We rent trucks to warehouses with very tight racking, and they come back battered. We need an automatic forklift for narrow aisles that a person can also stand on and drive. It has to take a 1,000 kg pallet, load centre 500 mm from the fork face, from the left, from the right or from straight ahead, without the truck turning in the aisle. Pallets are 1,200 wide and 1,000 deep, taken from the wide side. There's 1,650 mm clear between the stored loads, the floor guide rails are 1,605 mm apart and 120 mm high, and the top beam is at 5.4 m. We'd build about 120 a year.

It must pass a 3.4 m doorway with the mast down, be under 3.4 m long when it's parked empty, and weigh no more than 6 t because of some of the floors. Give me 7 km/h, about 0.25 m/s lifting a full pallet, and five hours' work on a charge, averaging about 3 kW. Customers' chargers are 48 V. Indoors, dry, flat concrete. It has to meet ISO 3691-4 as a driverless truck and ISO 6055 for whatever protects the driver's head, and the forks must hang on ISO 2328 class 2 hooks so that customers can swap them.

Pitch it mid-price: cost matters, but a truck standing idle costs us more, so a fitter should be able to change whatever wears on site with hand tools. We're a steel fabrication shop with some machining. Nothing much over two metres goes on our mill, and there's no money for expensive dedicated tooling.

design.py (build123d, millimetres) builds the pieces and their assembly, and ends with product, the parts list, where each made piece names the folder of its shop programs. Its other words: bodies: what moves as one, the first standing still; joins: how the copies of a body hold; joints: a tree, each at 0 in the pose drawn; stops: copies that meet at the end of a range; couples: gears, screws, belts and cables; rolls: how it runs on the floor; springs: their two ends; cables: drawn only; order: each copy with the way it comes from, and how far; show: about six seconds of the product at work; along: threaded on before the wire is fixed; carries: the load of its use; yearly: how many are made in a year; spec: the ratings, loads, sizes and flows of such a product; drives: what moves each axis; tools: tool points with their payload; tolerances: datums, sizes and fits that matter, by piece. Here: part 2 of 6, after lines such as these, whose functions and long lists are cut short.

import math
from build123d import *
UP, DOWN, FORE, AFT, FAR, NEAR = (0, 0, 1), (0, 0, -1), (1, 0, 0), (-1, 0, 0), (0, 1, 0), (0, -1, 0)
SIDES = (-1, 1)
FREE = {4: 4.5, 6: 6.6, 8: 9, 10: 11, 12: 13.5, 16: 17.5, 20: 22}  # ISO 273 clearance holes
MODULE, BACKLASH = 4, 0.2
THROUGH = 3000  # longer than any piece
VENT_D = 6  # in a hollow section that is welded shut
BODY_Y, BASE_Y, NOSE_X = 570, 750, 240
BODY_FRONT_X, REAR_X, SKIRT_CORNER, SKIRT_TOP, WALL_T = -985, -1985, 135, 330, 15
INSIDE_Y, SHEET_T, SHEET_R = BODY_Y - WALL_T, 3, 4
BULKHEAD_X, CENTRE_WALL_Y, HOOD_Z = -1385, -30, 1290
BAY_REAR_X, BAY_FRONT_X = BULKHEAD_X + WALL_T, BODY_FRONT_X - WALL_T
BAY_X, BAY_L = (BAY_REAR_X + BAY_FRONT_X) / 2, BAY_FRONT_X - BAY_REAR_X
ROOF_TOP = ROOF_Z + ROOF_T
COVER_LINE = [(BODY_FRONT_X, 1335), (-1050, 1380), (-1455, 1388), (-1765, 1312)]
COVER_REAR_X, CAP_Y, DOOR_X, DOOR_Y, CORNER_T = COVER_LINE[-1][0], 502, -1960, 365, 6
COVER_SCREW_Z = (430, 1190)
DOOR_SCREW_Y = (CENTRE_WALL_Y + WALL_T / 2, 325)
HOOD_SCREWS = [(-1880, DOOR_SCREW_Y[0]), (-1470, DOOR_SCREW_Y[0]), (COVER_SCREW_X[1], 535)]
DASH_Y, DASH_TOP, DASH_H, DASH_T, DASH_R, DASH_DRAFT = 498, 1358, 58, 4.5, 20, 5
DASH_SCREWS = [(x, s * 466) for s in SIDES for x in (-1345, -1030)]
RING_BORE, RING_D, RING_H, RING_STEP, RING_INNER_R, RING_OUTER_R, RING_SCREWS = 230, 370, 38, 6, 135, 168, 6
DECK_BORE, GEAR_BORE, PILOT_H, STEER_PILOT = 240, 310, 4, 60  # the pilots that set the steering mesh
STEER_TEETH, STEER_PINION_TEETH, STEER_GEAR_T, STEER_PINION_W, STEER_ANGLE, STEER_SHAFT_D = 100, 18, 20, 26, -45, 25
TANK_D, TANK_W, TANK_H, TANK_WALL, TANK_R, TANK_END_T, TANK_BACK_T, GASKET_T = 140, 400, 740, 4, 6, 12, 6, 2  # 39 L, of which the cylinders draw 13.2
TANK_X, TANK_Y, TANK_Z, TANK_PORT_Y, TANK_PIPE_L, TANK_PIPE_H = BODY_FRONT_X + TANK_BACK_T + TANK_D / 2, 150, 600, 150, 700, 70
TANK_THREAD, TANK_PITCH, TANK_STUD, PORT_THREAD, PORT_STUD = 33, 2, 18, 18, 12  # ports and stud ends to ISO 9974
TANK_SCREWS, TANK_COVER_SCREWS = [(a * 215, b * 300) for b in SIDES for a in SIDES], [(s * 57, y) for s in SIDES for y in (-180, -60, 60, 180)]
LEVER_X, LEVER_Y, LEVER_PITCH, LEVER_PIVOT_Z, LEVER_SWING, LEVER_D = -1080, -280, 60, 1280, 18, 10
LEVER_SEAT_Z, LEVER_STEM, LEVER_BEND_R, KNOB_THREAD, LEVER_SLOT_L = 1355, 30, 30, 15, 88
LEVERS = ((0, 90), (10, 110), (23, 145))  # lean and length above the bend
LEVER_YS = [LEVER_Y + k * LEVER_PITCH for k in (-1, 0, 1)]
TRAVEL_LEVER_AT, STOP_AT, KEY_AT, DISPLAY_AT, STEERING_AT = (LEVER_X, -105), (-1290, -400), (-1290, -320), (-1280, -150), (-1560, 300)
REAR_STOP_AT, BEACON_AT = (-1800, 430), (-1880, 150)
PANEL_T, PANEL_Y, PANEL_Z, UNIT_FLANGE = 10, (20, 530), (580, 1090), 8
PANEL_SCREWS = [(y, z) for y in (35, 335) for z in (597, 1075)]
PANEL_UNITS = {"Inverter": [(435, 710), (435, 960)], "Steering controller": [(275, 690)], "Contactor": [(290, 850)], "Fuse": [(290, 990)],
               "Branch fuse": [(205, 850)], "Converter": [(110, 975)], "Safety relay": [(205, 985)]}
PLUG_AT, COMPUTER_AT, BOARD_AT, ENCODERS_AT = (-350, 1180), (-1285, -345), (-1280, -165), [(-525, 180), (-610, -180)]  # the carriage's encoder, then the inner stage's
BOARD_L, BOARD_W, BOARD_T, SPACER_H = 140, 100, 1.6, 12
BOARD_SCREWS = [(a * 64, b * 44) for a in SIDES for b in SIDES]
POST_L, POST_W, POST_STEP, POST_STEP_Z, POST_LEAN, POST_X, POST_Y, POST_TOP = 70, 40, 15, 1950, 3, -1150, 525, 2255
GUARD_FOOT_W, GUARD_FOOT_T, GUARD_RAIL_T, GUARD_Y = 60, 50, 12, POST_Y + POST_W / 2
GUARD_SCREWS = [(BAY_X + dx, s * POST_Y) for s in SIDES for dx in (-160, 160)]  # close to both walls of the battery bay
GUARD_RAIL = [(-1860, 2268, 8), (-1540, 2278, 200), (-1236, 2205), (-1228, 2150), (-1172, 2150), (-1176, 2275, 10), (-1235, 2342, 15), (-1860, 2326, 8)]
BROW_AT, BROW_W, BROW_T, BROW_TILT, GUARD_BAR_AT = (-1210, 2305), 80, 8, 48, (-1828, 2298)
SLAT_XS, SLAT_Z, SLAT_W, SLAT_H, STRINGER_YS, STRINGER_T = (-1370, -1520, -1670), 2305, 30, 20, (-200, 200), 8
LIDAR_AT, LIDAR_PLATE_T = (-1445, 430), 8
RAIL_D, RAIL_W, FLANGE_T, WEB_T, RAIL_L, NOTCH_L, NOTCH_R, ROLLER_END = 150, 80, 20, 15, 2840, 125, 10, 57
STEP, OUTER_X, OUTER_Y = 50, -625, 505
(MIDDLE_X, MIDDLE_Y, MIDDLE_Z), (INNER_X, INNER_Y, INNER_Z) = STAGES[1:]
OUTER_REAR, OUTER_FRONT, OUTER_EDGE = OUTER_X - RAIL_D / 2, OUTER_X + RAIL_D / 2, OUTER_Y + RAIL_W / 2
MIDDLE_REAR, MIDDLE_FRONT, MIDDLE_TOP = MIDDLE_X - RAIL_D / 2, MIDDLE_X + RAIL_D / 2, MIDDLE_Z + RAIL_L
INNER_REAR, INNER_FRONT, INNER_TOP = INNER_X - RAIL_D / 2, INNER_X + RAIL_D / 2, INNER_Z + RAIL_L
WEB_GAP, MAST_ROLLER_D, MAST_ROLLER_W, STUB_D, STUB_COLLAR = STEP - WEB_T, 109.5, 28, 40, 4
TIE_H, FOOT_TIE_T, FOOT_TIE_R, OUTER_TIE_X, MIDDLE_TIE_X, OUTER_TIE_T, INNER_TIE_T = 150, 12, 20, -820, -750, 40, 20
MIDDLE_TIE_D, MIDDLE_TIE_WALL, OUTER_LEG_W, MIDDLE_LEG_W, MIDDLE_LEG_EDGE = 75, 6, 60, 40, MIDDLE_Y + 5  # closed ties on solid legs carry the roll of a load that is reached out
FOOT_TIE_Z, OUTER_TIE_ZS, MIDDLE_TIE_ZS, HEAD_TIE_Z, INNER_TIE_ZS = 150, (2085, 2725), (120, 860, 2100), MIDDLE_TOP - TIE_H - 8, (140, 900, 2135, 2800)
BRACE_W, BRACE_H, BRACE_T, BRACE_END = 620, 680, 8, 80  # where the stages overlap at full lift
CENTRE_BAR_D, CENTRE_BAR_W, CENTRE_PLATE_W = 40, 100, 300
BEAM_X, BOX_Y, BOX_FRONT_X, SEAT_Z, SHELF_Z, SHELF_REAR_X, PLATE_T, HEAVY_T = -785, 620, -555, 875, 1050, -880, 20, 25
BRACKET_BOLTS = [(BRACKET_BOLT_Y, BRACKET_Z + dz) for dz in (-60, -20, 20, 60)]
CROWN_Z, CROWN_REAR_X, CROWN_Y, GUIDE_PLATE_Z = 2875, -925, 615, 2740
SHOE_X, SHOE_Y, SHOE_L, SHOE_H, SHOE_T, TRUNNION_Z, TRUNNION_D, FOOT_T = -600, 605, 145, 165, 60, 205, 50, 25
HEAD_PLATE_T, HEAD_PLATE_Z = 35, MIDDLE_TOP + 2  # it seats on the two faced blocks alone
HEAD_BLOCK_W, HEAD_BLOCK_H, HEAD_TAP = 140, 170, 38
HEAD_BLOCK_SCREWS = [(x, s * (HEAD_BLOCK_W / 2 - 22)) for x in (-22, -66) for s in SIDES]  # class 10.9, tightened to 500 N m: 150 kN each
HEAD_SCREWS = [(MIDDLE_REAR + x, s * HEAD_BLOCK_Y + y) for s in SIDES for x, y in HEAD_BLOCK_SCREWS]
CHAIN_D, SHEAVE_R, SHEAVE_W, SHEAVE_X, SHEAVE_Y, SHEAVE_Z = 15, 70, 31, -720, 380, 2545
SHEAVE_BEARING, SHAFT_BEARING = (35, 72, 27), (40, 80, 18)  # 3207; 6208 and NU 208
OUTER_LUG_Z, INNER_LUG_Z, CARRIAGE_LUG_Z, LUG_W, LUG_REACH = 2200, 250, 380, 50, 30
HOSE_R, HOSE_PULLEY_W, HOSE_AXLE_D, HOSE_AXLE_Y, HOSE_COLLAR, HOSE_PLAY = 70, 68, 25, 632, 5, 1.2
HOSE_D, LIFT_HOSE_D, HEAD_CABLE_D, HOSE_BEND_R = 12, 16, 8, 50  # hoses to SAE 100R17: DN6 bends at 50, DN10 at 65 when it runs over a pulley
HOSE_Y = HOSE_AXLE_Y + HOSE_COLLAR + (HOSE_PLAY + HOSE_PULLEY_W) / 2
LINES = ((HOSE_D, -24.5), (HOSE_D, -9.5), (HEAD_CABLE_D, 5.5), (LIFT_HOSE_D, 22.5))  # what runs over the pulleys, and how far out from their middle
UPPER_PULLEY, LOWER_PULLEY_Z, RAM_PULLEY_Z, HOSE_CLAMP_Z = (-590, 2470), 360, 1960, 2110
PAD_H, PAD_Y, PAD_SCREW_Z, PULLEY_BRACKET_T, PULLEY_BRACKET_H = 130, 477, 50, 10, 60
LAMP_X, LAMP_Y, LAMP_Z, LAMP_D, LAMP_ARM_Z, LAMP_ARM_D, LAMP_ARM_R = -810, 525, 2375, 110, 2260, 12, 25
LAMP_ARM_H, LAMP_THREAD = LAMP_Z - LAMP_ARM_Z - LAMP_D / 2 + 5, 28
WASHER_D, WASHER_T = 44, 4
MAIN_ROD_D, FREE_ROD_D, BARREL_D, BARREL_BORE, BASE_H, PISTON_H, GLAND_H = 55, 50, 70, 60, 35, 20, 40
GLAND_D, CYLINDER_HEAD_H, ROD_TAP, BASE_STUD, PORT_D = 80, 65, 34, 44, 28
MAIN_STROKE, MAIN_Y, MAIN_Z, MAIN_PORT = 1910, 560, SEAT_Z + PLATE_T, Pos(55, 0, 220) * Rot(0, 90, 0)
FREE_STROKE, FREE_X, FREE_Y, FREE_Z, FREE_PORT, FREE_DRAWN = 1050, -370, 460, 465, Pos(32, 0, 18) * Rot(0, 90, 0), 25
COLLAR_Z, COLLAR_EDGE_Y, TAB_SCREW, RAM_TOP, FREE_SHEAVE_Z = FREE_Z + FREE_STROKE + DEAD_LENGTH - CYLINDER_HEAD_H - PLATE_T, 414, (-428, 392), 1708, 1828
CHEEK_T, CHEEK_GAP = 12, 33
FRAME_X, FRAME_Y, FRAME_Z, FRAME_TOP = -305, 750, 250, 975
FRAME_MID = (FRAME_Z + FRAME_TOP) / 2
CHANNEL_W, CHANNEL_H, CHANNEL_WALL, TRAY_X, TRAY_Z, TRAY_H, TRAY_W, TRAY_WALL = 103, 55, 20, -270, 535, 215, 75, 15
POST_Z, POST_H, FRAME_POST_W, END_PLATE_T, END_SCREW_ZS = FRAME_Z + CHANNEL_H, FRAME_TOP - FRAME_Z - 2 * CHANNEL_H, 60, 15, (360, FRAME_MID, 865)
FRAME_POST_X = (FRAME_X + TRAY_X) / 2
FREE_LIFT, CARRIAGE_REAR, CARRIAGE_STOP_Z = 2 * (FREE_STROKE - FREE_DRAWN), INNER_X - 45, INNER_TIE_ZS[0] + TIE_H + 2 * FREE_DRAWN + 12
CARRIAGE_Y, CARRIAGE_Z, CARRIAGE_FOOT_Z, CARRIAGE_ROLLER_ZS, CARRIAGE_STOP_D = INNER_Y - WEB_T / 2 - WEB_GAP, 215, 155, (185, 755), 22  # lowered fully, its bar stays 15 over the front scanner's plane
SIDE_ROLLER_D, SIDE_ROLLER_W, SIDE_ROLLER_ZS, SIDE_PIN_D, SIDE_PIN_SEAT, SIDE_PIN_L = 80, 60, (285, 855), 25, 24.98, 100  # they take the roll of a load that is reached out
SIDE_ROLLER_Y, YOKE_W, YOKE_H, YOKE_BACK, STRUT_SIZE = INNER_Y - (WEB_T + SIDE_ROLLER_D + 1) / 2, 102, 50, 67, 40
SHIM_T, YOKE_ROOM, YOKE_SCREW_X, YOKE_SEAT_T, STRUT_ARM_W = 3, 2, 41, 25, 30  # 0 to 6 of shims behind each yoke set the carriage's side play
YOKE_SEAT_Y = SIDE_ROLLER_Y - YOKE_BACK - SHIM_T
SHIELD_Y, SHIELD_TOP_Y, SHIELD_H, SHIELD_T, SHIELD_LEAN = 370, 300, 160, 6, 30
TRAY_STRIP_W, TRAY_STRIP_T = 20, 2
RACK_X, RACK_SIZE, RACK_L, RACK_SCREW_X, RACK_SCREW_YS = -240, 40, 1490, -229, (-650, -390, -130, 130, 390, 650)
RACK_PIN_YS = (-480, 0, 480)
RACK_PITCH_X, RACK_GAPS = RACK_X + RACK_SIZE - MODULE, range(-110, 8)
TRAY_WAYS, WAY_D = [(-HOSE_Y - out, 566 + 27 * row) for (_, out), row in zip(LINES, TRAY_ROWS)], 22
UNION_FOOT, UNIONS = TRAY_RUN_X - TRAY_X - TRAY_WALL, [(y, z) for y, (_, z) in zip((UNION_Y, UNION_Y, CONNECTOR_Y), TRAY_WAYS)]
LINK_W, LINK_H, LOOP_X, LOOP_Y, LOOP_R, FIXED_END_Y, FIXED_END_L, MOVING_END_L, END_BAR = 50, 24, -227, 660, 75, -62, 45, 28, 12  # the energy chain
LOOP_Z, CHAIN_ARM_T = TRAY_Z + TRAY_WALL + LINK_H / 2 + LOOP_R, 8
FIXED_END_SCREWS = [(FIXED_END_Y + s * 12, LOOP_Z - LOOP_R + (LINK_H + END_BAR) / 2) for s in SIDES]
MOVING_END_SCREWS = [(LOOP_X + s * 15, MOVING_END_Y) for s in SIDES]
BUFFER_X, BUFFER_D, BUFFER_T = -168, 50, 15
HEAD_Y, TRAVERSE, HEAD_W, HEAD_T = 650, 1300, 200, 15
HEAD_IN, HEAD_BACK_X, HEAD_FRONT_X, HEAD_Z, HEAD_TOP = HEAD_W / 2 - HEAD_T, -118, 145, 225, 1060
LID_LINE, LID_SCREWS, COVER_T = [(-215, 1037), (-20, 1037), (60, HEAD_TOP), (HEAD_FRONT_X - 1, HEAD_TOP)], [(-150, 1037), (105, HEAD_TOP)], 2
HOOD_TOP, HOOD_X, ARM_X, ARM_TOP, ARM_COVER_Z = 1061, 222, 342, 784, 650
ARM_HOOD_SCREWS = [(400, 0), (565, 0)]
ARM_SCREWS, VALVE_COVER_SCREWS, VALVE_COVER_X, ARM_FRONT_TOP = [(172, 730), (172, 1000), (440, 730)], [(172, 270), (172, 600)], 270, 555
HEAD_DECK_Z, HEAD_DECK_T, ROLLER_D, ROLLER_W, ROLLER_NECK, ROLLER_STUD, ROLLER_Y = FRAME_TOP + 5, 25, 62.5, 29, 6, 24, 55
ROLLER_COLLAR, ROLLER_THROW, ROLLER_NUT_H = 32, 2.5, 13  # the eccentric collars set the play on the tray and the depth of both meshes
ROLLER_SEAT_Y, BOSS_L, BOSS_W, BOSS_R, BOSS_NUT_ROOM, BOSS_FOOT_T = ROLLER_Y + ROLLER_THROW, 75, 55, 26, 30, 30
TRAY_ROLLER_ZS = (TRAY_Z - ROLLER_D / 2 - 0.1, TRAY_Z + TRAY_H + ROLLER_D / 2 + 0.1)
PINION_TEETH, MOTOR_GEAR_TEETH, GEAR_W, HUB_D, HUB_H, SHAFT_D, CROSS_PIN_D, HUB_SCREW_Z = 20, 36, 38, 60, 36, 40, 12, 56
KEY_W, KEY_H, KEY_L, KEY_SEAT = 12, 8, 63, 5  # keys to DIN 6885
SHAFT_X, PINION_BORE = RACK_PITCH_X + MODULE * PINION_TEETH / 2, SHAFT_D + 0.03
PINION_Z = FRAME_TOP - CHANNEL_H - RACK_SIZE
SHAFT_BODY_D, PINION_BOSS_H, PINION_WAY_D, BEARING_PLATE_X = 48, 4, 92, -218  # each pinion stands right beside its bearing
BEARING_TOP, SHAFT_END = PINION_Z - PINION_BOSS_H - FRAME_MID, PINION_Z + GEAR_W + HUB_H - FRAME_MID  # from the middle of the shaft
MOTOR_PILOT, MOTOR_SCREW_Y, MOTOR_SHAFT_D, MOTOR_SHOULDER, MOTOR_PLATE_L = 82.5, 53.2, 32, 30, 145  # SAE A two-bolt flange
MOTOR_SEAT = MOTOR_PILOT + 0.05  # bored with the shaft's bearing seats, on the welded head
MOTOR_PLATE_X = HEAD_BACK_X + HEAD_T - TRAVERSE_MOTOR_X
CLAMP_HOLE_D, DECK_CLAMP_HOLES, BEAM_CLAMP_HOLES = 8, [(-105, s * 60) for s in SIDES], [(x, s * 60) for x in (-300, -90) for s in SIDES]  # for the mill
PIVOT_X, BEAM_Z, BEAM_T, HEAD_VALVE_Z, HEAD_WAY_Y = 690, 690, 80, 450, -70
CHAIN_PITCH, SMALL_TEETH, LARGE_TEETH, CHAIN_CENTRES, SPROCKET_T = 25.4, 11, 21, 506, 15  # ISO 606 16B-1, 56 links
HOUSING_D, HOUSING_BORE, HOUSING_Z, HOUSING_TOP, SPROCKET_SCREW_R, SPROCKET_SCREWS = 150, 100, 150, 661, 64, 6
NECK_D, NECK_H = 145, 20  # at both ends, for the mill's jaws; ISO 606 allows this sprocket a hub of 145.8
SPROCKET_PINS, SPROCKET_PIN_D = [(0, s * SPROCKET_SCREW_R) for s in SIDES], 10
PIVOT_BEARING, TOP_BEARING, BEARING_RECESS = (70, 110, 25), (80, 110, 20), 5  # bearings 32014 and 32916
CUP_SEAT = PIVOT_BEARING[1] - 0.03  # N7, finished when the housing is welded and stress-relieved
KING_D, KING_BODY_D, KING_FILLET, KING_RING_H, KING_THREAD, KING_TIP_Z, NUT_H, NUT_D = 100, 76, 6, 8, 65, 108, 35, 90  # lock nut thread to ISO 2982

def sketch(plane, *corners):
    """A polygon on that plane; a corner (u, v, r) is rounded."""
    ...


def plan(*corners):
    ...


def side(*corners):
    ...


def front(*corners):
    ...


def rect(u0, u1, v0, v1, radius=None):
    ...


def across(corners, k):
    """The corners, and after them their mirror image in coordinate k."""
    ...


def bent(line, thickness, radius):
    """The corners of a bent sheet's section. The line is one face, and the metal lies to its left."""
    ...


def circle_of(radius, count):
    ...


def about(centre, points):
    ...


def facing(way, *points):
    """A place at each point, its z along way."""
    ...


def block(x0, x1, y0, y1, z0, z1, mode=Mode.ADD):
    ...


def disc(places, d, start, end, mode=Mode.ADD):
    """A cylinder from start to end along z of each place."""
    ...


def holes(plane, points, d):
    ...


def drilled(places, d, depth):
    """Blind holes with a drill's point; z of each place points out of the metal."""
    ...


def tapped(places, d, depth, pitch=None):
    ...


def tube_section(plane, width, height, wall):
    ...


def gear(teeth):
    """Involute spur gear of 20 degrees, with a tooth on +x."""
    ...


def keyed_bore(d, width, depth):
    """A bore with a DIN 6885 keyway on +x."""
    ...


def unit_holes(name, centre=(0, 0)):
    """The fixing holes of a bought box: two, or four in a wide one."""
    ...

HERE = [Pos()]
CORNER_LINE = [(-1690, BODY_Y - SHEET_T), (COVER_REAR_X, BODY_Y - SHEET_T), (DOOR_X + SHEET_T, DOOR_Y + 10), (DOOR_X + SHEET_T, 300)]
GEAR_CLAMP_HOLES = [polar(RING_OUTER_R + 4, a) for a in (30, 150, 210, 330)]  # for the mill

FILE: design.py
def make_far_cap():
    with BuildPart() as cap:
        extrude(side(*bent(COVER_LINE, SHEET_T, 40)), BODY_Y - SHEET_T - CAP_Y)
        post = post_middle(COVER_LINE[1][1])
        block(post - POST_L / 2 - POST_STEP - 4, post + POST_L / 2 + 4, -100, GUARD_Y + 3 - BODY_Y + SHEET_T, HOOD_Z, HOOD_Z + 200, Mode.SUBTRACT)
    return cap.part


def make_near_cap():
    with BuildPart() as cap:
        add(mirror(make_far_cap(), Plane.XZ, mode=Mode.PRIVATE))
    return cap.part


def make_rear_door():
    with BuildPart() as door:
        extrude(front(*rect(CENTRE_WALL_Y, DOOR_Y, SKIRT_TOP + 2, HOOD_Z, 4)), SHEET_T)
        holes(Plane.YZ, [(y, z) for y in DOOR_SCREW_Y for z in COVER_SCREW_Z], FREE[6])
        with BuildSketch(Plane.YZ):
            with Locations((145, 720), (145, 1100)):
                with GridLocations(130, 22, 2, 7):
                    SlotOverall(110, 8)
        extrude(amount=SHEET_T, mode=Mode.SUBTRACT)
    return door.part


def make_hood():
    with BuildPart() as hood:
        _, a, b, _ = CORNER_LINE
        extrude(plan((BAY_REAR_X, CENTRE_WALL_Y), (BAY_REAR_X, a[1] - 1), (a[0], a[1] - 1, 14), (*b, 14), (b[0], CENTRE_WALL_Y)), SHEET_T)
        holes(Plane.XY, HOOD_SCREWS, FREE[6])
        holes(Plane.XY, [STEERING_AT, REAR_STOP_AT, BEACON_AT], 22.5)
    return hood.part


def dash_body(wall, height=DASH_H):
    """The dash's outside, or with its wall the room within; the top of the dash is z = 0."""
    with BuildPart() as body:
        grown = (height - DASH_H) * math.tan(math.radians(DASH_DRAFT)) - wall
        x, y = (BODY_FRONT_X - BULKHEAD_X) / 2 + grown, DASH_Y + grown
        extrude(sketch(Plane.XY.offset(-height), *rect(-x, x, -y, y)), height - wall, taper=DASH_DRAFT)
        fillet([e for e in body.edges() if e.center().Z > 1 - height], DASH_R - wall)
    return body.part


def make_dash():
    with BuildPart() as dash:
        add(dash_body(0))
        add(dash_body(DASH_T), mode=Mode.SUBTRACT)
        holes(Plane.XY, about((-BAY_X, 0), DASH_SCREWS), FREE[6])
        holes(Plane.XY, about((-BAY_X, 0), [TRAVEL_LEVER_AT, STOP_AT, KEY_AT, DISPLAY_AT]), 22.5)
        with BuildSketch():
            with Locations(*[(LEVER_X - BAY_X, y) for y in LEVER_YS]):
                SlotOverall(LEVER_SLOT_L, 22)
        extrude(amount=-DASH_T, mode=Mode.SUBTRACT)
    return dash.part


def make_lever_gate():
    with BuildPart() as gate:
        with BuildSketch():
            RectangleRounded(120, 3 * LEVER_PITCH + 20, 20)
            with GridLocations(0, LEVER_PITCH, 1, 3):
                SlotOverall(LEVER_SLOT_L, 20, mode=Mode.SUBTRACT)
        extrude(amount=10)
    return gate.part


def lever_tip(lean, length):
    """The upper end of a lever, from its lower end."""
    return Pos(0, LEVER_BEND_R, LEVER_STEM) * Rot(-lean, 0, 0) * Pos(0, -LEVER_BEND_R, length)


def lever(lean, length):
    with BuildPart() as rod:
        with BuildLine():
            tip = lever_tip(lean, length).position
            if lean:
                FilletPolyline((0, 0, 0), (0, 0, LEVER_STEM + LEVER_BEND_R * math.tan(math.radians(lean / 2))), tip, radius=LEVER_BEND_R)
            else:
                Line((0, 0, 0), tip)
        with BuildSketch():
            Circle(LEVER_D / 2)
        sweep()
    return rod.part


def make_lift_lever():
    return lever(*LEVERS[0])


def make_traverse_lever():
    return lever(*LEVERS[1])


def make_rotation_lever():
    return lever(*LEVERS[2])


def make_controller_panel():
    with BuildPart() as panel:
        extrude(front(*rect(*PANEL_Y, *PANEL_Z, 8)), PANEL_T)
        holes(Plane.YZ, PANEL_SCREWS, FREE[8])
        holes(Plane.YZ, [p for name, centres in PANEL_UNITS.items() for c in centres for p in unit_holes(name, c)], 6)
    return panel.part


def make_valve_board():
    with BuildPart() as board:
        extrude(plan(*rect(-BOARD_L / 2, BOARD_L / 2, -BOARD_W / 2, BOARD_W / 2, 3)), BOARD_T)
        holes(Plane.XY, BOARD_SCREWS, 4.3)
    return board.part


def make_tank_shell():
    with BuildPart() as shell:
        extrude(plan(*bent(across([(-TANK_D / 2, -TANK_W / 2), (TANK_D / 2, -TANK_W / 2)], 1), TANK_WALL, TANK_R)), TANK_H / 2, both=True)
    return shell.part


def make_tank_back():
    with BuildPart() as back:
        y, z = TANK_SCREWS[-1][0] + 15, TANK_H / 2 + TANK_END_T
        extrude(front(*rect(-y, y, -z, z, 8)), TANK_BACK_T)
        holes(Plane.YZ, TANK_SCREWS, FREE[10])
    return back.part


def tank_plan(opening=False):
    outline = plan(*across([(-TANK_D / 2, TANK_W / 2), (TANK_D / 2, TANK_W / 2, TANK_R + TANK_WALL)], 1))
    return outline - plan(*rect(25 - TANK_D / 2, TANK_D / 2 - 25, 25 - TANK_W / 2, TANK_W / 2 - 25, 12)) if opening else outline


def make_tank_floor():
    with BuildPart() as floor:
        extrude(tank_plan(), TANK_END_T)
        Hole(PORT_THREAD / 2)
    return floor.part


def make_tank_rim():
    with BuildPart() as rim:
        extrude(tank_plan(opening=True), TANK_END_T)
        holes(Plane.XY, TANK_COVER_SCREWS, 6)
    return rim.part


def make_tank_gasket():
    with BuildPart() as gasket:
        extrude(tank_plan(opening=True), GASKET_T)
        holes(Plane.XY, TANK_COVER_SCREWS, FREE[6])
    return gasket.part


def make_tank_cover():  # comes off for cleaning, with both pipes and the filler
    with BuildPart() as cover:
        extrude(tank_plan(), TANK_END_T)
        holes(Plane.XY, TANK_COVER_SCREWS, FREE[6])
        holes(Plane.XY, [(0, k * TANK_PORT_Y) for k in (-1, 0, 1)], TANK_THREAD)
    return cover.part


def make_steering_gear():
    with BuildPart() as wheel:
        extrude(gear(STEER_TEETH), STEER_GEAR_T, dir=UP)
        holes(Plane.XY, [(0, 0)], GEAR_BORE)
        holes(Plane.XY, GEAR_CLAMP_HOLES, CLAMP_HOLE_D)
        holes(Plane.XY, circle_of(RING_OUTER_R, RING_SCREWS), FREE[12])
    return wheel.part


def make_steering_pinion():
    with BuildPart() as pinion:
        extrude(gear(STEER_PINION_TEETH), STEER_PINION_W, dir=UP)
        keyed_bore(STEER_SHAFT_D, 8, 3.3)
    return pinion.part


def make_end_washer():
    with BuildPart() as washer:
        disc(HERE, WASHER_D, 0, WASHER_T)
        Hole(FREE[10] / 2)
    return washer.part


# ======================================================================== overhead guard

def post_middle(z):
    return POST_X - (z - ROOF_TOP) * math.tan(math.radians(POST_LEAN))


def make_guard_post():
    """Solid, and deeper below its step, to bear the falling load of ISO 6055."""
    with BuildPart() as post:
        foot, half = ROOF_TOP + GUARD_FOOT_T, POST_L / 2
        edge = [(half, foot), (half, POST_TOP), (-half, POST_TOP), (-half, POST_STEP_Z + POST_STEP, 20), (-half - POST_STEP, POST_STEP_Z, 10), (-half - POST_STEP, foot)]
        extrude(side(*[(post_middle(z) + x, z, *radius) for x, z, *radius in edge]), POST_W / 2, both=True)
    return post.part


def make_guard_foot():
    with BuildPart() as foot:
        extrude(front(*rect(-GUARD_FOOT_W / 2, GUARD_FOOT_W / 2, 0, GUARD_FOOT_T)), BAY_L / 2 - 2, both=True)
        holes(Plane.XY, [(x - BAY_X, 0) for x, _ in GUARD_SCREWS[:2]], FREE[16])
    return foot.part


def make_guard_rail():
    with BuildPart() as rail:
        extrude(side(*GUARD_RAIL), GUARD_RAIL_T / 2, both=True)
    return rail.part


def make_guard_brow():
    with BuildPart() as brow:
        extrude(side(*rect(-BROW_W / 2, BROW_W / 2, -BROW_T / 2, BROW_T / 2)), GUARD_Y, both=True)
    return brow.part


def make_guard_bar():
    with BuildPart() as bar:
        extrude(tube_section(Plane.XZ, 60, 40, 3), GUARD_Y, both=True)
    return bar.part


def make_guard_slat():
    with BuildPart() as slat:
        Box(SLAT_W, 2 * GUARD_Y, SLAT_H)
        holes(Plane.XY, [(0, y) for y in STRINGER_YS], 8)
    return slat.part


def make_guard_stringer():
    with BuildPart() as stringer:
        extrude(front(*rect(-15, 15, -STRINGER_T, 0)), (SLAT_XS[0] - SLAT_XS[-1]) / 2 + 25, both=True)
        holes(Plane.XY, [(x - SLAT_XS[1], 0) for x in SLAT_XS], FREE[8])
    return stringer.part


def make_scanner_plate():
    with BuildPart() as plate:
        extrude(plan(*rect(-80, 80, -80, 80, 8)), LIDAR_PLATE_T)
        holes(Plane.XY, unit_holes("Navigation scanner"), 6)
    return plate.part


# ======================================================================== mast

RAIL_SECTION = across(across([(RAIL_D / 2, RAIL_W / 2), (RAIL_D / 2 - FLANGE_T, RAIL_W / 2), (RAIL_D / 2 - FLANGE_T, WEB_T / 2)], 0), 1)


def rail(*notches):
    """A rolled mast section, its root radii left out: simplified. A notch (x, y, z) makes room for the roller in that corner of the rail."""
    with BuildPart() as bar:
        extrude(plan(*RAIL_SECTION), RAIL_L / 2, both=True)
        for x, y, z in notches:
            start, end = z * (RAIL_L / 2 - NOTCH_L), z * RAIL_L / 2
            notch = front((y * WEB_T / 2, end), (y * WEB_T / 2, start, NOTCH_R), (y * RAIL_W, start), (y * RAIL_W, end))
            extrude(Pos(x * RAIL_D / 2, 0) * notch, FLANGE_T, both=True, mode=Mode.SUBTRACT)
    return bar.part


RAIL_NOTCHES = {"Left rail": [(1, -1, 1)], "Right rail": [(1, 1, 1)], "Middle rail": [(1, -1, 1), (-1, 1, -1)]}


def make_left_rail():
    return rail(*RAIL_NOTCHES["Left rail"])


def make_right_rail():
    return rail(*RAIL_NOTCHES["Right rail"])


def make_middle_rail():
    return rail(*RAIL_NOTCHES["Middle rail"])


def stub_corners(collar_d, collar, d, length):
    return [(0, 0), (collar_d / 2 - 2, 0), (collar_d / 2, 2), (collar_d / 2, collar), (d / 2, collar), (d / 2, collar + length - 1), (d / 2 - 1, collar + length), (0, collar + length)]


def make_roller_stub():  # k6 in the roller's hub, which the next rail's web keeps on
    with BuildPart() as stub:
        revolve(side(*stub_corners(50, STUB_COLLAR, STUB_D + 0.01, MAST_ROLLER_W - 2)), Axis.Z)
    return stub.part


def make_foot_tie():
    with BuildPart() as tie:
        extrude(plan(*bent(across([(OUTER_REAR, OUTER_EDGE - 5), (OUTER_TIE_X - FOOT_TIE_T, OUTER_EDGE - 5)], 1), FOOT_TIE_T, FOOT_TIE_R)), TIE_H)
    return tie.part


def make_outer_tie():
    with BuildPart() as tie:
        extrude(side(*rect(-OUTER_TIE_T, 0, 0, TIE_H)), OUTER_Y - OUTER_LEG_W / 2, both=True)
    return tie.part


def make_outer_tie_leg():
    with BuildPart() as leg:
        extrude(front(*rect(-OUTER_LEG_W / 2, OUTER_LEG_W / 2, 0, TIE_H)), OUTER_TIE_X - OUTER_TIE_T - OUTER_REAR)
    return leg.part


def box_tie(half):
    """A hollow section between two solid legs, with a vent for welding."""
    with BuildPart() as tie:
        extrude(tube_section(Plane.XZ.shift_origin((MIDDLE_TIE_D / 2, 0, TIE_H / 2)), MIDDLE_TIE_D, TIE_H, MIDDLE_TIE_WALL), half, both=True)
        disc([Pos(MIDDLE_TIE_D / 2, 0)], VENT_D, 0, MIDDLE_TIE_WALL, Mode.SUBTRACT)
    return tie.part


def make_middle_tie():
    return box_tie(MIDDLE_LEG_EDGE - MIDDLE_LEG_W)


def make_head_tie():
    return box_tie(MIDDLE_LEG_EDGE - HEAD_BLOCK_W)


def make_middle_tie_leg():
    with BuildPart() as leg:
        extrude(front(*rect(-MIDDLE_LEG_W / 2, MIDDLE_LEG_W / 2, 0, TIE_H)), MIDDLE_TIE_X - MIDDLE_REAR)
    return leg.part


def make_mast_brace():  # a cross that laps two ties
    with BuildPart() as brace:
        y, z = BRACE_W / 2, BRACE_H / 2
        quarter = [(BRACE_END, 0, 40), (y, z - BRACE_END, 10), (y, z, 10), (y - BRACE_END, z, 10), (0, BRACE_END, 40)]
        half = quarter + [(-u, *rest) for u, *rest in quarter[-2:0:-1]]
        extrude(front(*half, *[(-u, -v, r) for u, v, r in half]), BRACE_T)
    return brace.part


def make_inner_tie():
    with BuildPart() as tie:
        extrude(side(*rect(-INNER_TIE_T, 0, 0, TIE_H)), INNER_Y, both=True)
        tapped(facing(DOWN, (-INNER_TIE_T / 2, ENCODERS_AT[1][1], 0)), 6, 12)
    return tie.part


def make_mast_beam():
    with BuildPart() as beam:
        extrude(front(*rect(-BOX_Y, BOX_Y, SEAT_Z, SHELF_Z)), PLATE_T)
        holes(Plane.YZ, across(BRACKET_BOLTS, 0), 16)
    return beam.part


def round_the_rail():
    """The edge of a level plate that fits round the outside of the far fixed rail, from front to rear."""
    web, fore, aft = OUTER_Y + WEB_T / 2, OUTER_FRONT - FLANGE_T - 1, OUTER_REAR + FLANGE_T + 1
    return [(BOX_FRONT_X, OUTER_EDGE), (fore, OUTER_EDGE), (fore, web, 20), (aft, web, 20), (aft, OUTER_EDGE), (OUTER_REAR, OUTER_EDGE), (OUTER_REAR, OUTER_EDGE - RAIL_W)]


def make_cylinder_seat():
    with BuildPart() as seat:
        x, y = BEAM_X + PLATE_T, BOX_Y - WALL_T
        extrude(plan((x, y), (BOX_FRONT_X, y), *round_the_rail(), (x, OUTER_EDGE - RAIL_W)), PLATE_T / 2, both=True)
        holes(Plane.XY, [(OUTER_X, MAIN_Y)], FREE[16])
    return seat.part


def make_box_side():
    with BuildPart() as plate:
        extrude(side(*rect(BEAM_X + PLATE_T, BOX_FRONT_X, SEAT_Z, SHELF_Z)), WALL_T / 2, both=True)
    return plate.part


def make_mast_shelf():
    with BuildPart() as shelf:
        extrude(plan(*across([(SHELF_REAR_X, BOX_Y, 25), (BOX_FRONT_X, BOX_Y, 5), *round_the_rail(), (BEAM_X + PLATE_T, OUTER_EDGE - RAIL_W, 15)], 1)), HEAVY_T)
        holes(Plane.XY, [(OUTER_X, s * MAIN_Y) for s in SIDES], BARREL_D + 1)
    return shelf.part


def cylinder_way(d, s=1):
    """The keyhole through which a main cylinder and its port are lowered."""
    holes(Plane.XY, [(OUTER_X, s * MAIN_Y)], d)
    extrude(plan(*rect(OUTER_REAR + 16, OUTER_X, s * OUTER_Y, s * (MAIN_Y + PORT_D / 2 + 2), 3)), 50, both=True, mode=Mode.SUBTRACT)


def make_barrel_guide():
    with BuildPart() as guide:
        extrude(plan((OUTER_REAR, OUTER_EDGE), (OUTER_FRONT, OUTER_EDGE), (OUTER_FRONT, MAIN_Y + 10, 10), (OUTER_X + 35, CROWN_Y - 3, 25), (OUTER_X - 45, CROWN_Y - 3, 25),
                     (OUTER_REAR, MAIN_Y + 25, 10)), WALL_T / 2, both=True)
        cylinder_way(BARREL_D + 1)
    return guide.part


def make_mast_crown():
    with BuildPart() as crown:
        extrude(plan(*across([(CROWN_REAR_X, CROWN_Y - 70, 30), (CROWN_REAR_X + 70, CROWN_Y, 30), (BOX_FRONT_X, CROWN_Y, 20), (BOX_FRONT_X, OUTER_EDGE), (OUTER_REAR, OUTER_EDGE),
                              (OUTER_REAR, OUTER_EDGE - RAIL_W), (OUTER_TIE_X + 5, OUTER_EDGE - RAIL_W, 20)], 1)), HEAVY_T)
        for s in SIDES:
            cylinder_way(GLAND_D + 4, s)
    return crown.part


def make_mast_foot():
    with BuildPart() as foot:
        extrude(side(*rect(OUTER_REAR + 6 - SHOE_X, OUTER_FRONT - 6 - SHOE_X, -70, 70, 5)), FOOT_T / 2, both=True)
        holes(Plane.XZ, [(0, 0)], TRUNNION_D)
    return foot.part


def make_chain_lug():
    with BuildPart() as lug:
        extrude(plan(*across([(-LUG_REACH, LUG_W / 2), (18, LUG_W / 2, 12)], 1)), PLATE_T)
        Hole(FREE[16] / 2)
    return lug.part


def make_hose_bracket():
    with BuildPart() as bracket:
        edge = HOSE_Y + HOSE_PULLEY_W / 2
        extrude(front((OUTER_EDGE, -35), (edge + 22, -35, 8), (edge + 22, 35, 8), (OUTER_EDGE, 60)), 5, both=True)
        holes(Plane.YZ, [(HOSE_Y + s * 40, 0) for s in SIDES], 6)
    return bracket.part


def make_lamp_arm():
    with BuildPart() as arm:
        with BuildLine(Plane.XZ):
            FilletPolyline((0, 0), (LAMP_X - OUTER_REAR, 0), (LAMP_X - OUTER_REAR, LAMP_ARM_H), radius=LAMP_ARM_R)
        with BuildSketch(Plane.YZ):
            Circle(LAMP_ARM_D / 2)
        sweep()
    return arm.part


def make_sheave_bracket():
    with BuildPart() as bracket:
        extrude(side(*across([(MIDDLE_REAR - SHEAVE_X, 80), (-44, 44, 30)], 1)), HEAVY_T / 2, both=True)
    return bracket.part


def make_sheave_stub():
    with BuildPart() as stub:
        bore, _, width = SHEAVE_BEARING
        collar = MIDDLE_Y - RAIL_W / 2 - SHEAVE_Y - width / 2
        revolve(side(*stub_corners(46, collar, bore + 0.01, width - 0.5)), Axis.Z)
        tapped([Pos(0, 0, collar + width - 0.5)], 10, 20)
    return stub.part


def make_chain_sheave():
    """For leaf chain LH1044, whose pins are 22.8 long."""
    with BuildPart() as sheave:
        _, seat, width = SHEAVE_BEARING
        z, tread, rim = SHEAVE_W / 2, SHEAVE_R - CHAIN_D / 2, SHEAVE_R + 6
        revolve(side((32, -z), (rim - 0.5, -z), (rim, 0.5 - z), (rim, -12), (tread, -12), (tread, 12), (rim, 12), (rim, z - 0.5), (rim - 0.5, z), (seat / 2 + 1, z),
                     (seat / 2 - 0.01, z - 1), (seat / 2 - 0.01, -width / 2), (32, -width / 2)), Axis.Z)
    return sheave.part


def make_head_block():
    with BuildPart() as head:
        extrude(plan(*rect(MIDDLE_TIE_X - MIDDLE_REAR, 0, -HEAD_BLOCK_W / 2, HEAD_BLOCK_W / 2)), -HEAD_BLOCK_H)
        tapped([Pos(*p) for p in HEAD_BLOCK_SCREWS], 20, HEAD_TAP)
    return head.part


def make_head_plate():
    with BuildPart() as plate:
        edge = MAIN_Y + 35
        extrude(plan(*across([(MIDDLE_TIE_X, MIDDLE_Y + 20, 30), (OUTER_X - 45, edge, 30), (OUTER_X + 45, edge, 30), (MIDDLE_FRONT, MIDDLE_Y + 45, 20),
                              (MIDDLE_FRONT, MIDDLE_Y - 5), (MIDDLE_REAR + 10, MIDDLE_Y - 5, 15)], 1)), HEAD_PLATE_T)
        holes(Plane.XY, HEAD_SCREWS, FREE[20])
        holes(Plane.XY, [(OUTER_X, s * MAIN_Y) for s in SIDES], FREE[16])
    return plate.part


def make_pulley_pad():
    with BuildPart() as pad:
        extrude(plan(*rect(0, PLATE_T, -22, 22)), PAD_H / 2, both=True)
        holes(Plane.YZ, [(0, s * PAD_SCREW_Z) for s in SIDES], 12)
    return pad.part

def make_pulley_bracket():
    with BuildPart() as bracket:
        x = MIDDLE_FRONT + PLATE_T + PULLEY_BRACKET_T
        extrude(plan(*bent([(x, MIDDLE_Y), (x, HOSE_AXLE_Y), (UPPER_PULLEY[0] - 40, HOSE_AXLE_Y)], PULLEY_BRACKET_T, 16)), PAD_H / 2, both=True)
        extrude(front(*across([(MIDDLE_Y, PAD_H / 2, 5), (PAD_Y + 22, PAD_H / 2), (PAD_Y + 57, PULLEY_BRACKET_H / 2), (BASE_Y, PULLEY_BRACKET_H / 2)], 1)), THROUGH, both=True, mode=Mode.INTERSECT)
        holes(Plane.YZ, [(PAD_Y, s * PAD_SCREW_Z) for s in SIDES], FREE[12])
    return bracket.part


def make_hose_axle():
    with BuildPart() as axle:
        length = HOSE_PULLEY_W + HOSE_PLAY
        revolve(side(*stub_corners(36, HOSE_COLLAR, HOSE_AXLE_D - 0.3, length)), Axis.Z)
        tapped([Pos(0, 0, HOSE_COLLAR + length)], 10, 20)
    return axle.part


def make_hose_pulley():
    with BuildPart() as pulley:
        r, rim, z, grooves = HOSE_AXLE_D / 2, HOSE_R + 10, HOSE_PULLEY_W / 2, []
        for d, mid in LINES:
            tread, half = HOSE_R - d / 2, max(d, HOSE_D) / 2 + 0.5
            grooves += [(rim, mid - half), (tread, mid - half), (tread, mid + half), (rim, mid + half)]
        revolve(side((r, 1 - z), (r + 1, -z), (rim - 1, -z), (rim, 1 - z), *grooves, (rim, z - 1), (rim - 1, z), (r + 1, z), (r, z - 1)), Axis.Z)
    return pulley.part


def make_centre_bar():
    with BuildPart() as bar:
        extrude(tube_section(Plane.XY, CENTRE_BAR_D, CENTRE_BAR_W, 4), INNER_TOP - INNER_TIE_ZS[0])
    return bar.part


def make_centre_plate():  # braces the top of the inner stage against the carriage's side rollers, behind the centre bar
    with BuildPart() as plate:
        extrude(front(*rect(-CENTRE_PLATE_W / 2, CENTRE_PLATE_W / 2, -BRACE_H / 2, BRACE_H / 2, 20)), BRACE_T)
    return plate.part


def make_top_plate():
    """Narrow behind the front flanges, to pass the middle stage's rollers."""
    with BuildPart() as plate:
        edge, web = INNER_Y + RAIL_W / 2, INNER_Y + WEB_T / 2
        extrude(plan(*across([(INNER_REAR, web), (INNER_FRONT - FLANGE_T, web), (INNER_FRONT - FLANGE_T, edge), (INNER_FRONT, edge)], 1)), PLATE_T)
    return plate.part


def make_ram_foot():
    with BuildPart() as foot:
        extrude(plan((INNER_FRONT, COLLAR_EDGE_Y), (FREE_X + 45, COLLAR_EDGE_Y, 10), (FREE_X + 45, FREE_Y + 50, 20), (INNER_FRONT + 25, FREE_Y + 50, 10), (INNER_FRONT, FREE_Y)),
                HEAVY_T / 2, both=True)
        holes(Plane.XY, [(FREE_X, FREE_Y)], FREE[16])
    return foot.part


def make_foot_gusset():
    with BuildPart() as gusset:
        extrude(side((0, 0), (110, 0), (110, -20), (20, -180), (0, -180)), WALL_T / 2, both=True)
    return gusset.part


def make_collar_tab():
    with BuildPart() as tab:
        extrude(plan(*rect(INNER_FRONT, INNER_FRONT + 40, INNER_Y - RAIL_W / 2 + 2, INNER_Y + RAIL_W / 2 - 5)), PLATE_T / 2, both=True)
        holes(Plane.XY, [TAB_SCREW], 12)
    return tab.part


def make_pulley_arm():
    with BuildPart() as arm:
        root = -FREE_Y - 50
        extrude(front((root, FREE_Z - HEAVY_T - 15), (root, FREE_Z), (root - 35, FREE_Z, 10), (-HOSE_AXLE_Y, LOWER_PULLEY_Z + 30), (-HOSE_AXLE_Y, LOWER_PULLEY_Z - 30),
                      (40 - HOSE_AXLE_Y, LOWER_PULLEY_Z - 30, 10)), CHEEK_T / 2, both=True)
    return arm.part


# ======================================================================== what the free-lift cylinders carry

def make_barrel_collar():
    """Steadies a free-lift cylinder, and anchors its chain, which pulls it up against the cylinder's head."""
    with BuildPart() as collar:
        anchor = FREE_Y + SHEAVE_R
        extrude(plan((INNER_FRONT + 8, TAB_SCREW[1] - 16, 5), (INNER_FRONT + 40, TAB_SCREW[1] - 16, 5), (INNER_FRONT + 40, COLLAR_EDGE_Y, 5), (FREE_X + 47, COLLAR_EDGE_Y, 40),
                     (FREE_X + 47, anchor - 25, 30), (FREE_X + 20, anchor + 22, 15), (FREE_X - 20, anchor + 22, 15), (INNER_FRONT + 8, FREE_Y, 30)), PLATE_T / 2, both=True)
        holes(Plane.XY, [(FREE_X, FREE_Y)], BARREL_D + 0.8)
        holes(Plane.XY, [(FREE_X, anchor)], FREE[16])
        holes(Plane.XY, [TAB_SCREW], FREE[12])
    return collar.part


def make_ram_base():
    with BuildPart() as base:
        extrude(plan(*rect(-35, 35, -40, 40, 4)), PLATE_T)
        Hole(FREE[16] / 2)
    return base.part


def make_ram_cheek():
    with BuildPart() as cheek:
        extrude(front(*across([(35, RAM_TOP + PLATE_T - FREE_SHEAVE_Z), (45, 76, 40)], 0)), CHEEK_T / 2, both=True)
        holes(Plane.YZ, [(0, 0)], SHEAVE_BEARING[0] + 0.2)
    return cheek.part


def make_pulley_cheek():
    """The near ram's rear cheek, which also carries a hose pulley."""
    with BuildPart() as cheek:
        foot, y, z = RAM_TOP + PLATE_T - FREE_SHEAVE_Z, FREE_Y - HOSE_AXLE_Y, RAM_PULLEY_Z - FREE_SHEAVE_Z
        extrude(front((-35, foot), (35, foot), (45, 76, 40), (y + 40, z + 30, 20), (y, z + 30), (y, z - 30), (-50, 0, 40)), CHEEK_T / 2, both=True)
        holes(Plane.YZ, [(0, 0)], SHEAVE_BEARING[0] + 0.2)
    return cheek.part


def make_sheave_pin():
    with BuildPart() as pin:
        length = CHEEK_GAP + 2 * CHEEK_T - 1.5
        revolve(side(*stub_corners(46, 5, SHEAVE_BEARING[0], length)), Axis.Z)
        tapped([Pos(0, 0, 5 + length)], 10, 20)
    return pin.part


def make_sheave_spacer():
    with BuildPart() as spacer:
        disc(HERE, 46, 0, (CHEEK_GAP - SHEAVE_BEARING[2]) / 2)
        Hole(SHEAVE_BEARING[0] / 2 + 0.2)
    return spacer.part


# ======================================================================== traverse frame

def make_carriage_side():
    with BuildPart() as plate:
        rear, top, stop, yoke = CARRIAGE_REAR, POST_Z + POST_H, INNER_TOP - FREE_LIFT, INNER_X + YOKE_W / 2 + YOKE_ROOM
        (low, high), room = SIDE_ROLLER_ZS, SIDE_ROLLER_D / 2 + 2
        extrude(side((rear, CARRIAGE_FOOT_Z, 15), (INNER_FRONT - 30, CARRIAGE_FOOT_Z, 20), (INNER_FRONT + 5, CARRIAGE_Z, 20), (FRAME_X, CARRIAGE_Z), (FRAME_X, POST_Z), (TRAY_X, POST_Z),
                     (TRAY_X, top), (FRAME_X, top), (FRAME_X, FRAME_TOP - 20), (INNER_FRONT + 60, FRAME_TOP - 20, 30), (INNER_FRONT + 20, stop, 15), (yoke, stop), (yoke, high - room, 10),
                     (rear, high - room, 15), (rear, low + room), (yoke, low + room, 10), (yoke, low - room, 10), (rear, low - room)), HEAVY_T / 2, both=True)
        tapped(facing(AFT, (rear, 0, CARRIAGE_STOP_Z)), 16, 30)
    return plate.part


def make_roller_yoke():  # about its side roller, with y toward the rail
    with BuildPart() as yoke:
        x, gap, throat = YOKE_W / 2, SIDE_ROLLER_W / 2 + 1, -SIDE_ROLLER_D / 2 - 4
        extrude(plan(*across([(x, -YOKE_BACK), (x, SIDE_PIN_D), (gap, SIDE_PIN_D), (gap, throat, 4)], 0)), YOKE_H / 2, both=True)
        holes(Plane.YZ, [(0, 0)], SIDE_PIN_SEAT)
        tapped(facing(NEAR, *[(s * YOKE_SCREW_X, -YOKE_BACK, 0) for s in SIDES]), 12, 22)
    return yoke.part


def make_yoke_shim():  # drops over the yoke's screws; a pack of 0.5 and 1 thick, drawn as one
    with BuildPart() as shim:
        with BuildSketch(Plane.XZ):
            RectangleRounded(YOKE_W + 8, YOKE_H, 2)
            with Locations(*[(s * YOKE_SCREW_X, -YOKE_H / 2) for s in SIDES]):
                SlotOverall(YOKE_H + FREE[12], FREE[12], rotation=90, mode=Mode.SUBTRACT)
        extrude(amount=SHIM_T / 2, both=True)
    return shim.part


def make_carriage_strut():  # seats two yokes, and shares a side roller's load between both sides
    with BuildPart() as strut:
        bar, rear, arm, back, end = STRUT_SIZE / 2, -YOKE_W / 2 - 4, YOKE_W / 2 + 6, YOKE_SEAT_Y - YOKE_SEAT_T, CARRIAGE_Y - HEAVY_T
        extrude(plan(*across([(bar, back, 6), (arm + STRUT_ARM_W, back, 10), (arm + STRUT_ARM_W, end), (arm, end), (arm, YOKE_SEAT_Y, 2), (rear, YOKE_SEAT_Y), (rear, back), (-bar, back, 6)], 1)),
                STRUT_SIZE / 2, both=True)
        holes(Plane.XZ, [(s * YOKE_SCREW_X, 0) for s in SIDES], FREE[12])
        tapped(facing(DOWN, (0, ENCODERS_AT[0][1], -STRUT_SIZE / 2)), 6, 12)
    return strut.part


def make_carriage_stop():
    with BuildPart() as stop:
        extrude(plan(*rect(0, CARRIAGE_STOP_D, -20, 20)), -60)
    return stop.part


def make_carriage_bar():
    with BuildPart() as bar:
        extrude(side(*rect(-40, 0, 0, 60)), CARRIAGE_Y - HEAVY_T, both=True)
    return bar.part


def make_frame_channel():
    with BuildPart() as channel:
        x = CHANNEL_W / 2
        extrude(side(*across([(x, 0), (x, CHANNEL_H), (x - CHANNEL_WALL, CHANNEL_H), (x - CHANNEL_WALL, CHANNEL_WALL)], 0)), FRAME_Y, both=True)
        holes(Plane.XY, [(RACK_SCREW_X - FRAME_X - x, y) for y in RACK_SCREW_YS], 10)
        holes(Plane.XY, [(RACK_SCREW_X - FRAME_X - x, y) for y in RACK_PIN_YS], CROSS_PIN_D)
    return channel.part


def make_hose_tray():
    with BuildPart() as tray:
        z = TRAY_H / 2
        extrude(side(*across([(0, z), (TRAY_W, z), (TRAY_W, z - TRAY_WALL), (TRAY_WALL, z - TRAY_WALL)], 1)), FRAME_Y, both=True)
        holes(Plane.YZ, about((0, -TRAY_Z - z), TRAY_WAYS), WAY_D)
        holes(Plane.YZ, about((0, -TRAY_Z - z), UNIONS + FIXED_END_SCREWS), FREE[6])
    return tray.part


def make_tray_strip():  # stands in the tray before each carriage side, and keeps the energy chain off the web
    with BuildPart() as strip:
        extrude(front(*across(across([(TRAY_STRIP_W / 2, TRAY_H / 2 - TRAY_WALL - 1)], 0), 1)), TRAY_STRIP_T)
    return strip.part


def make_centre_post():
    with BuildPart() as post:
        Box(TRAY_X - FRAME_X, FRAME_POST_W, POST_H)
    return post.part


def make_end_post():
    with BuildPart() as post:
        Box(TRAY_X - FRAME_X, FRAME_POST_W, POST_H)
        tapped(facing(FAR, *[(0, FRAME_POST_W / 2, z - FRAME_MID) for z in END_SCREW_ZS]), 16, 24)
    return post.part


def make_end_plate():
    with BuildPart() as plate:
        edge, tray, low, high, stop = FRAME_X + 90, TRAY_X + TRAY_WALL, TRAY_Z + TRAY_WALL, TRAY_Z + TRAY_H - TRAY_WALL, TRAY_ROLLER_ZS[1]
        extrude(side((FRAME_X, POST_Z), (edge, POST_Z), (edge, low), (tray, low, 8), (tray, high, 8), (edge, high), (BUFFER_X + 28, stop - 32, 10), (BUFFER_X + 28, stop + 32, 10),
                     (edge, stop + 50, 10), (edge, POST_Z + POST_H), (FRAME_X, POST_Z + POST_H)), END_PLATE_T / 2, both=True)
        holes(Plane.XZ, [(FRAME_POST_X, z) for z in END_SCREW_ZS], FREE[16])
        holes(Plane.XZ, [(BUFFER_X, stop)], 10)
    return plate.part


def make_carriage_shield():
    with BuildPart() as shield:
        extrude(front(*across([(SHIELD_Y, 0), (SHIELD_TOP_Y, SHIELD_H, 10)], 0)), -SHIELD_T)
    return shield.part


def make_rack():
    with BuildPart() as rack:
        block(RACK_X, RACK_X + RACK_SIZE, -RACK_L / 2, RACK_L / 2, 0, RACK_SIZE)
        pitch, slope = math.pi * MODULE, math.tan(math.radians(20))
        gap = [(RACK_PITCH_X + h, pitch / 4 + BACKLASH / 2 + h * slope) for h in (-1.25 * MODULE, 1.1 * MODULE)]
        places = [HEAD_Y + k * pitch for k in RACK_GAPS]
        extrude([plan(*about((0, y), across(gap, 1))) for y in places], RACK_SIZE, mode=Mode.SUBTRACT)
        holes(Plane.XY, [(RACK_SCREW_X, y) for y in RACK_SCREW_YS], FREE[10])
        holes(Plane.XY, [(RACK_SCREW_X, y) for y in RACK_PIN_YS], CROSS_PIN_D)
    return rack.part


# ======================================================================== turret head

def make_arm_side():
    with BuildPart() as plate:
        rear, step, rise, _ = LID_LINE
        extrude(side((HEAD_BACK_X, HEAD_Z), (HEAD_FRONT_X + 50, HEAD_Z), (HEAD_FRONT_X + 50, BEAM_Z, 8), (470, BEAM_Z), (470, BEAM_Z + BEAM_T), (ARM_X - 10, BEAM_Z + BEAM_T, 20),
                     (HOOD_X - 10, HEAD_TOP, 10), (*rise, 10), step, rear, (rear[0], HEAD_DECK_Z), (HEAD_BACK_X, HEAD_DECK_Z, 5)), HEAD_T / 2, both=True)
        holes(Plane.XZ, ARM_SCREWS + VALVE_COVER_SCREWS, 6)
        tapped([Pos(x, 0, z) for x, z in LID_SCREWS], 6, 12)
    return plate.part


def make_arm_back():
    with BuildPart() as plate:
        extrude(front(*rect(-HEAD_IN, HEAD_IN, 2 * FRAME_MID - HEAD_DECK_Z, HEAD_DECK_Z)), HEAD_T)
        extrude(front(*rect(-66, 66, PINION_Z - PINION_BOSS_H, PINION_Z + 2 * GEAR_W + 6, 8)), HEAD_T, mode=Mode.SUBTRACT)  # the gears mesh through it
        extrude(front(*rect(-HEAD_W / 2, HEAD_WAY_Y + WAY_D / 2, LOOP_Z + LOOP_R - 18, LOOP_Z + LOOP_R + 26, 8)), HEAD_T, mode=Mode.SUBTRACT)  # for the hoses
    return plate.part


def make_chain_arm():  # reaches round the pinion shaft to the energy chain's moving end
    with BuildPart() as arm:
        rear, fore, near, far = LOOP_X - LINK_W / 2, LOOP_X + LINK_W / 2, HEAD_WAY_Y - 5, HEAD_WAY_Y + 35
        extrude(plan((HEAD_BACK_X, near), (HEAD_BACK_X, far), (fore, far, 8), (fore, LOOP_Y - HEAD_Y, 3), (rear, LOOP_Y - HEAD_Y, 3), (rear, near, 30)), CHAIN_ARM_T)
        holes(Plane.XY, about((0, -HEAD_Y), MOVING_END_SCREWS), FREE[6])
    return arm.part


def make_arm_front():
    with BuildPart() as plate:
        extrude(front(*rect(-HEAD_IN, HEAD_IN, HEAD_Z, ARM_FRONT_TOP)), HEAD_T)
        holes(Plane.YZ, unit_holes("Head valve", (0, HEAD_VALVE_Z)), 6)
    return plate.part


def make_arm_deck():
    with BuildPart() as deck:
        extrude(plan(*across([(FRAME_X + 12, HEAD_IN, 15), (HEAD_BACK_X + 38, HEAD_IN)], 1)), HEAD_DECK_T)
        holes(Plane.XY, [(FRAME_X + CHANNEL_W / 2, s * ROLLER_SEAT_Y) for s in SIDES], ROLLER_COLLAR)
        holes(Plane.XY, [(SHAFT_X, 0)], PINION_WAY_D)
        holes(Plane.XY, DECK_CLAMP_HOLES, CLAMP_HOLE_D)
    return deck.part


def make_bearing_plate():  # z = 0 is the face toward its pinion
    with BuildPart() as plate:
        _, seat, width = SHAFT_BEARING
        extrude(plan(*across([(BEARING_PLATE_X, HEAD_IN, 30), (HEAD_BACK_X, HEAD_IN)], 1)), -HEAVY_T)
        holes(Plane.XY, [(SHAFT_X, 0)], seat - 10)
        disc([Pos(SHAFT_X, 0)], seat - 0.02, -width, 0, Mode.SUBTRACT)
    return plate.part


def make_roller_boss():  # its foot leaves room for the roller's nut and a spanner
    with BuildPart() as boss:
        top = BOSS_NUT_ROOM + BOSS_FOOT_T
        extrude(side((0, -BOSS_R), (HEAD_DECK_T, -BOSS_R), (HEAD_DECK_T, BOSS_NUT_ROOM, 5), (BOSS_L, BOSS_NUT_ROOM), (BOSS_L, top), (0, top, 15)), BOSS_W / 2, both=True)
        holes(Plane.YZ, [(0, 0)], ROLLER_COLLAR)
    return boss.part


def make_motor_plate():
    with BuildPart() as plate:
        extrude(plan(*rect(MOTOR_PLATE_X, MOTOR_PLATE_X + MOTOR_PLATE_L, -HEAD_IN, HEAD_IN)), HEAD_T)
        Hole(MOTOR_SEAT / 2)
        holes(Plane.XY, [(0, s * MOTOR_SCREW_Y) for s in SIDES], FREE[12])
    return plate.part


def make_arm_beam():
    with BuildPart() as beam:
        with BuildSketch():
            add(plan(*rect(MOTOR_PLATE_X + MOTOR_PLATE_L - CHAIN_CENTRES, 0, -HEAD_IN, HEAD_IN)))
            Circle(HEAD_IN)
        extrude(amount=BEAM_T)
        Hole(KING_D / 2)
        holes(Plane.XY, BEAM_CLAMP_HOLES, CLAMP_HOLE_D)
        tapped([Pos(x - PIVOT_X, y, BEAM_T) for x, y in ARM_HOOD_SCREWS], 6, 12)
    return beam.part


KEY_Z = PINION_Z + (GEAR_W + HUB_H) / 2 - FRAME_MID


def make_pinion_shaft():
    with BuildPart() as shaft:
        bore, _, width = SHAFT_BEARING
        end, shoulder, r, journal, body = SHAFT_END - 0.5, BEARING_TOP - width, SHAFT_D / 2, bore / 2 + 0.005, SHAFT_BODY_D / 2
        revolve(side(*across([(0, end), (r - 1, end), (r, end - 1), (r, BEARING_TOP), (journal, BEARING_TOP), (journal, shoulder), (body - 0.5, shoulder), (body, shoulder - 0.5)], 1)), Axis.Z)
        tapped(facing(UP, (0, 0, end)) + facing(DOWN, (0, 0, -end)), 10, 20)
        with BuildSketch(Plane.YZ.offset(r)):
            with Locations(*[(0, s * KEY_Z) for s in SIDES]):
                SlotOverall(KEY_L, KEY_W, rotation=90)
        extrude(amount=-KEY_SEAT, mode=Mode.SUBTRACT)
    return shaft.part


def make_rack_pinion():
    with BuildPart() as pinion:
        extrude(gear(PINION_TEETH), GEAR_W, dir=UP)
        disc(HERE, HUB_D, GEAR_W, GEAR_W + HUB_H)
        disc(HERE, SHAFT_BODY_D, -PINION_BOSS_H, 0)
        keyed_bore(PINION_BORE, KEY_W + 0.1, 3.3)
        disc(facing(NEAR, (0, 0, HUB_SCREW_Z)), 8, 0, HUB_D, Mode.SUBTRACT)
    return pinion.part


def make_motor_gear():
    with BuildPart() as wheel:
        extrude(gear(MOTOR_GEAR_TEETH), GEAR_W, dir=UP)
        keyed_bore(MOTOR_SHAFT_D, 10, 3.3)
    return wheel.part


def king_corners():
    """Its half section from the tip upward; the corner with a radius is the fillet above the upper bearing."""
    top, r, low_seat, high_seat, body, thread = BEAM_Z + BEAM_T, KING_D / 2 + 0.04, PIVOT_BEARING[0] / 2, TOP_BEARING[0] / 2, KING_BODY_D / 2, KING_THREAD / 2
    high, low = HOUSING_TOP - BEARING_RECESS, HOUSING_Z + BEARING_RECESS + 2
    return [(0, KING_TIP_Z), (thread - 1.5, KING_TIP_Z), (thread, KING_TIP_Z + 1.5), (thread, low - 5), (thread - 1.5, low - 5), (thread - 1.5, low), (low_seat - 1, low),
            (low_seat, low + 1), (low_seat, low + 35), (body, low + 47), (body, high - 36), (high_seat, high - 28), (high_seat, high + KING_RING_H, KING_FILLET),
            (r - 1, high + KING_RING_H), (r, high + KING_RING_H + 1), (r, top), (r + 7, top), (r + 7, top + 7), (r + 6, top + 8), (0, top + 8)]


def make_king_pin():
    with BuildPart() as pin:
        revolve(side(*king_corners()), Axis.Z)
    return pin.part


def make_king_ring():  # bridges the king pin's fillet
    with BuildPart() as spacer:
        bore, relief = TOP_BEARING[0] / 2 + 0.1, KING_FILLET + 0.4
        revolve(side((bore, 0), (KING_D / 2, 0), (KING_D / 2, KING_RING_H), (bore + relief, KING_RING_H), (bore, KING_RING_H - relief)), Axis.Z)
    return spacer.part


def make_pivot_housing():
    with BuildPart() as housing:
        half, seat, bore, r, neck = (HOUSING_TOP - HOUSING_Z) / 2, CUP_SEAT / 2, HOUSING_BORE / 2, HOUSING_D / 2, NECK_D / 2
        low, high = BEARING_RECESS + PIVOT_BEARING[2] - half, half - BEARING_RECESS - TOP_BEARING[2]
        revolve(side((bore, low), (seat, low), (seat, 1 - half), (seat + 1, -half), *across([(neck - 0.5, -half), (neck, 0.5 - half), (neck, NECK_H - half), (r, NECK_H - half)], 1),
                     (seat + 1, half), (seat, half - 1), (seat, high), (bore, high)), Axis.Z)
        tapped([Pos(*p, half) for p in circle_of(SPROCKET_SCREW_R, SPROCKET_SCREWS)], 8, 18)
        drilled([Pos(*p, half) for p in SPROCKET_PINS], SPROCKET_PIN_D, 18)
    return housing.part
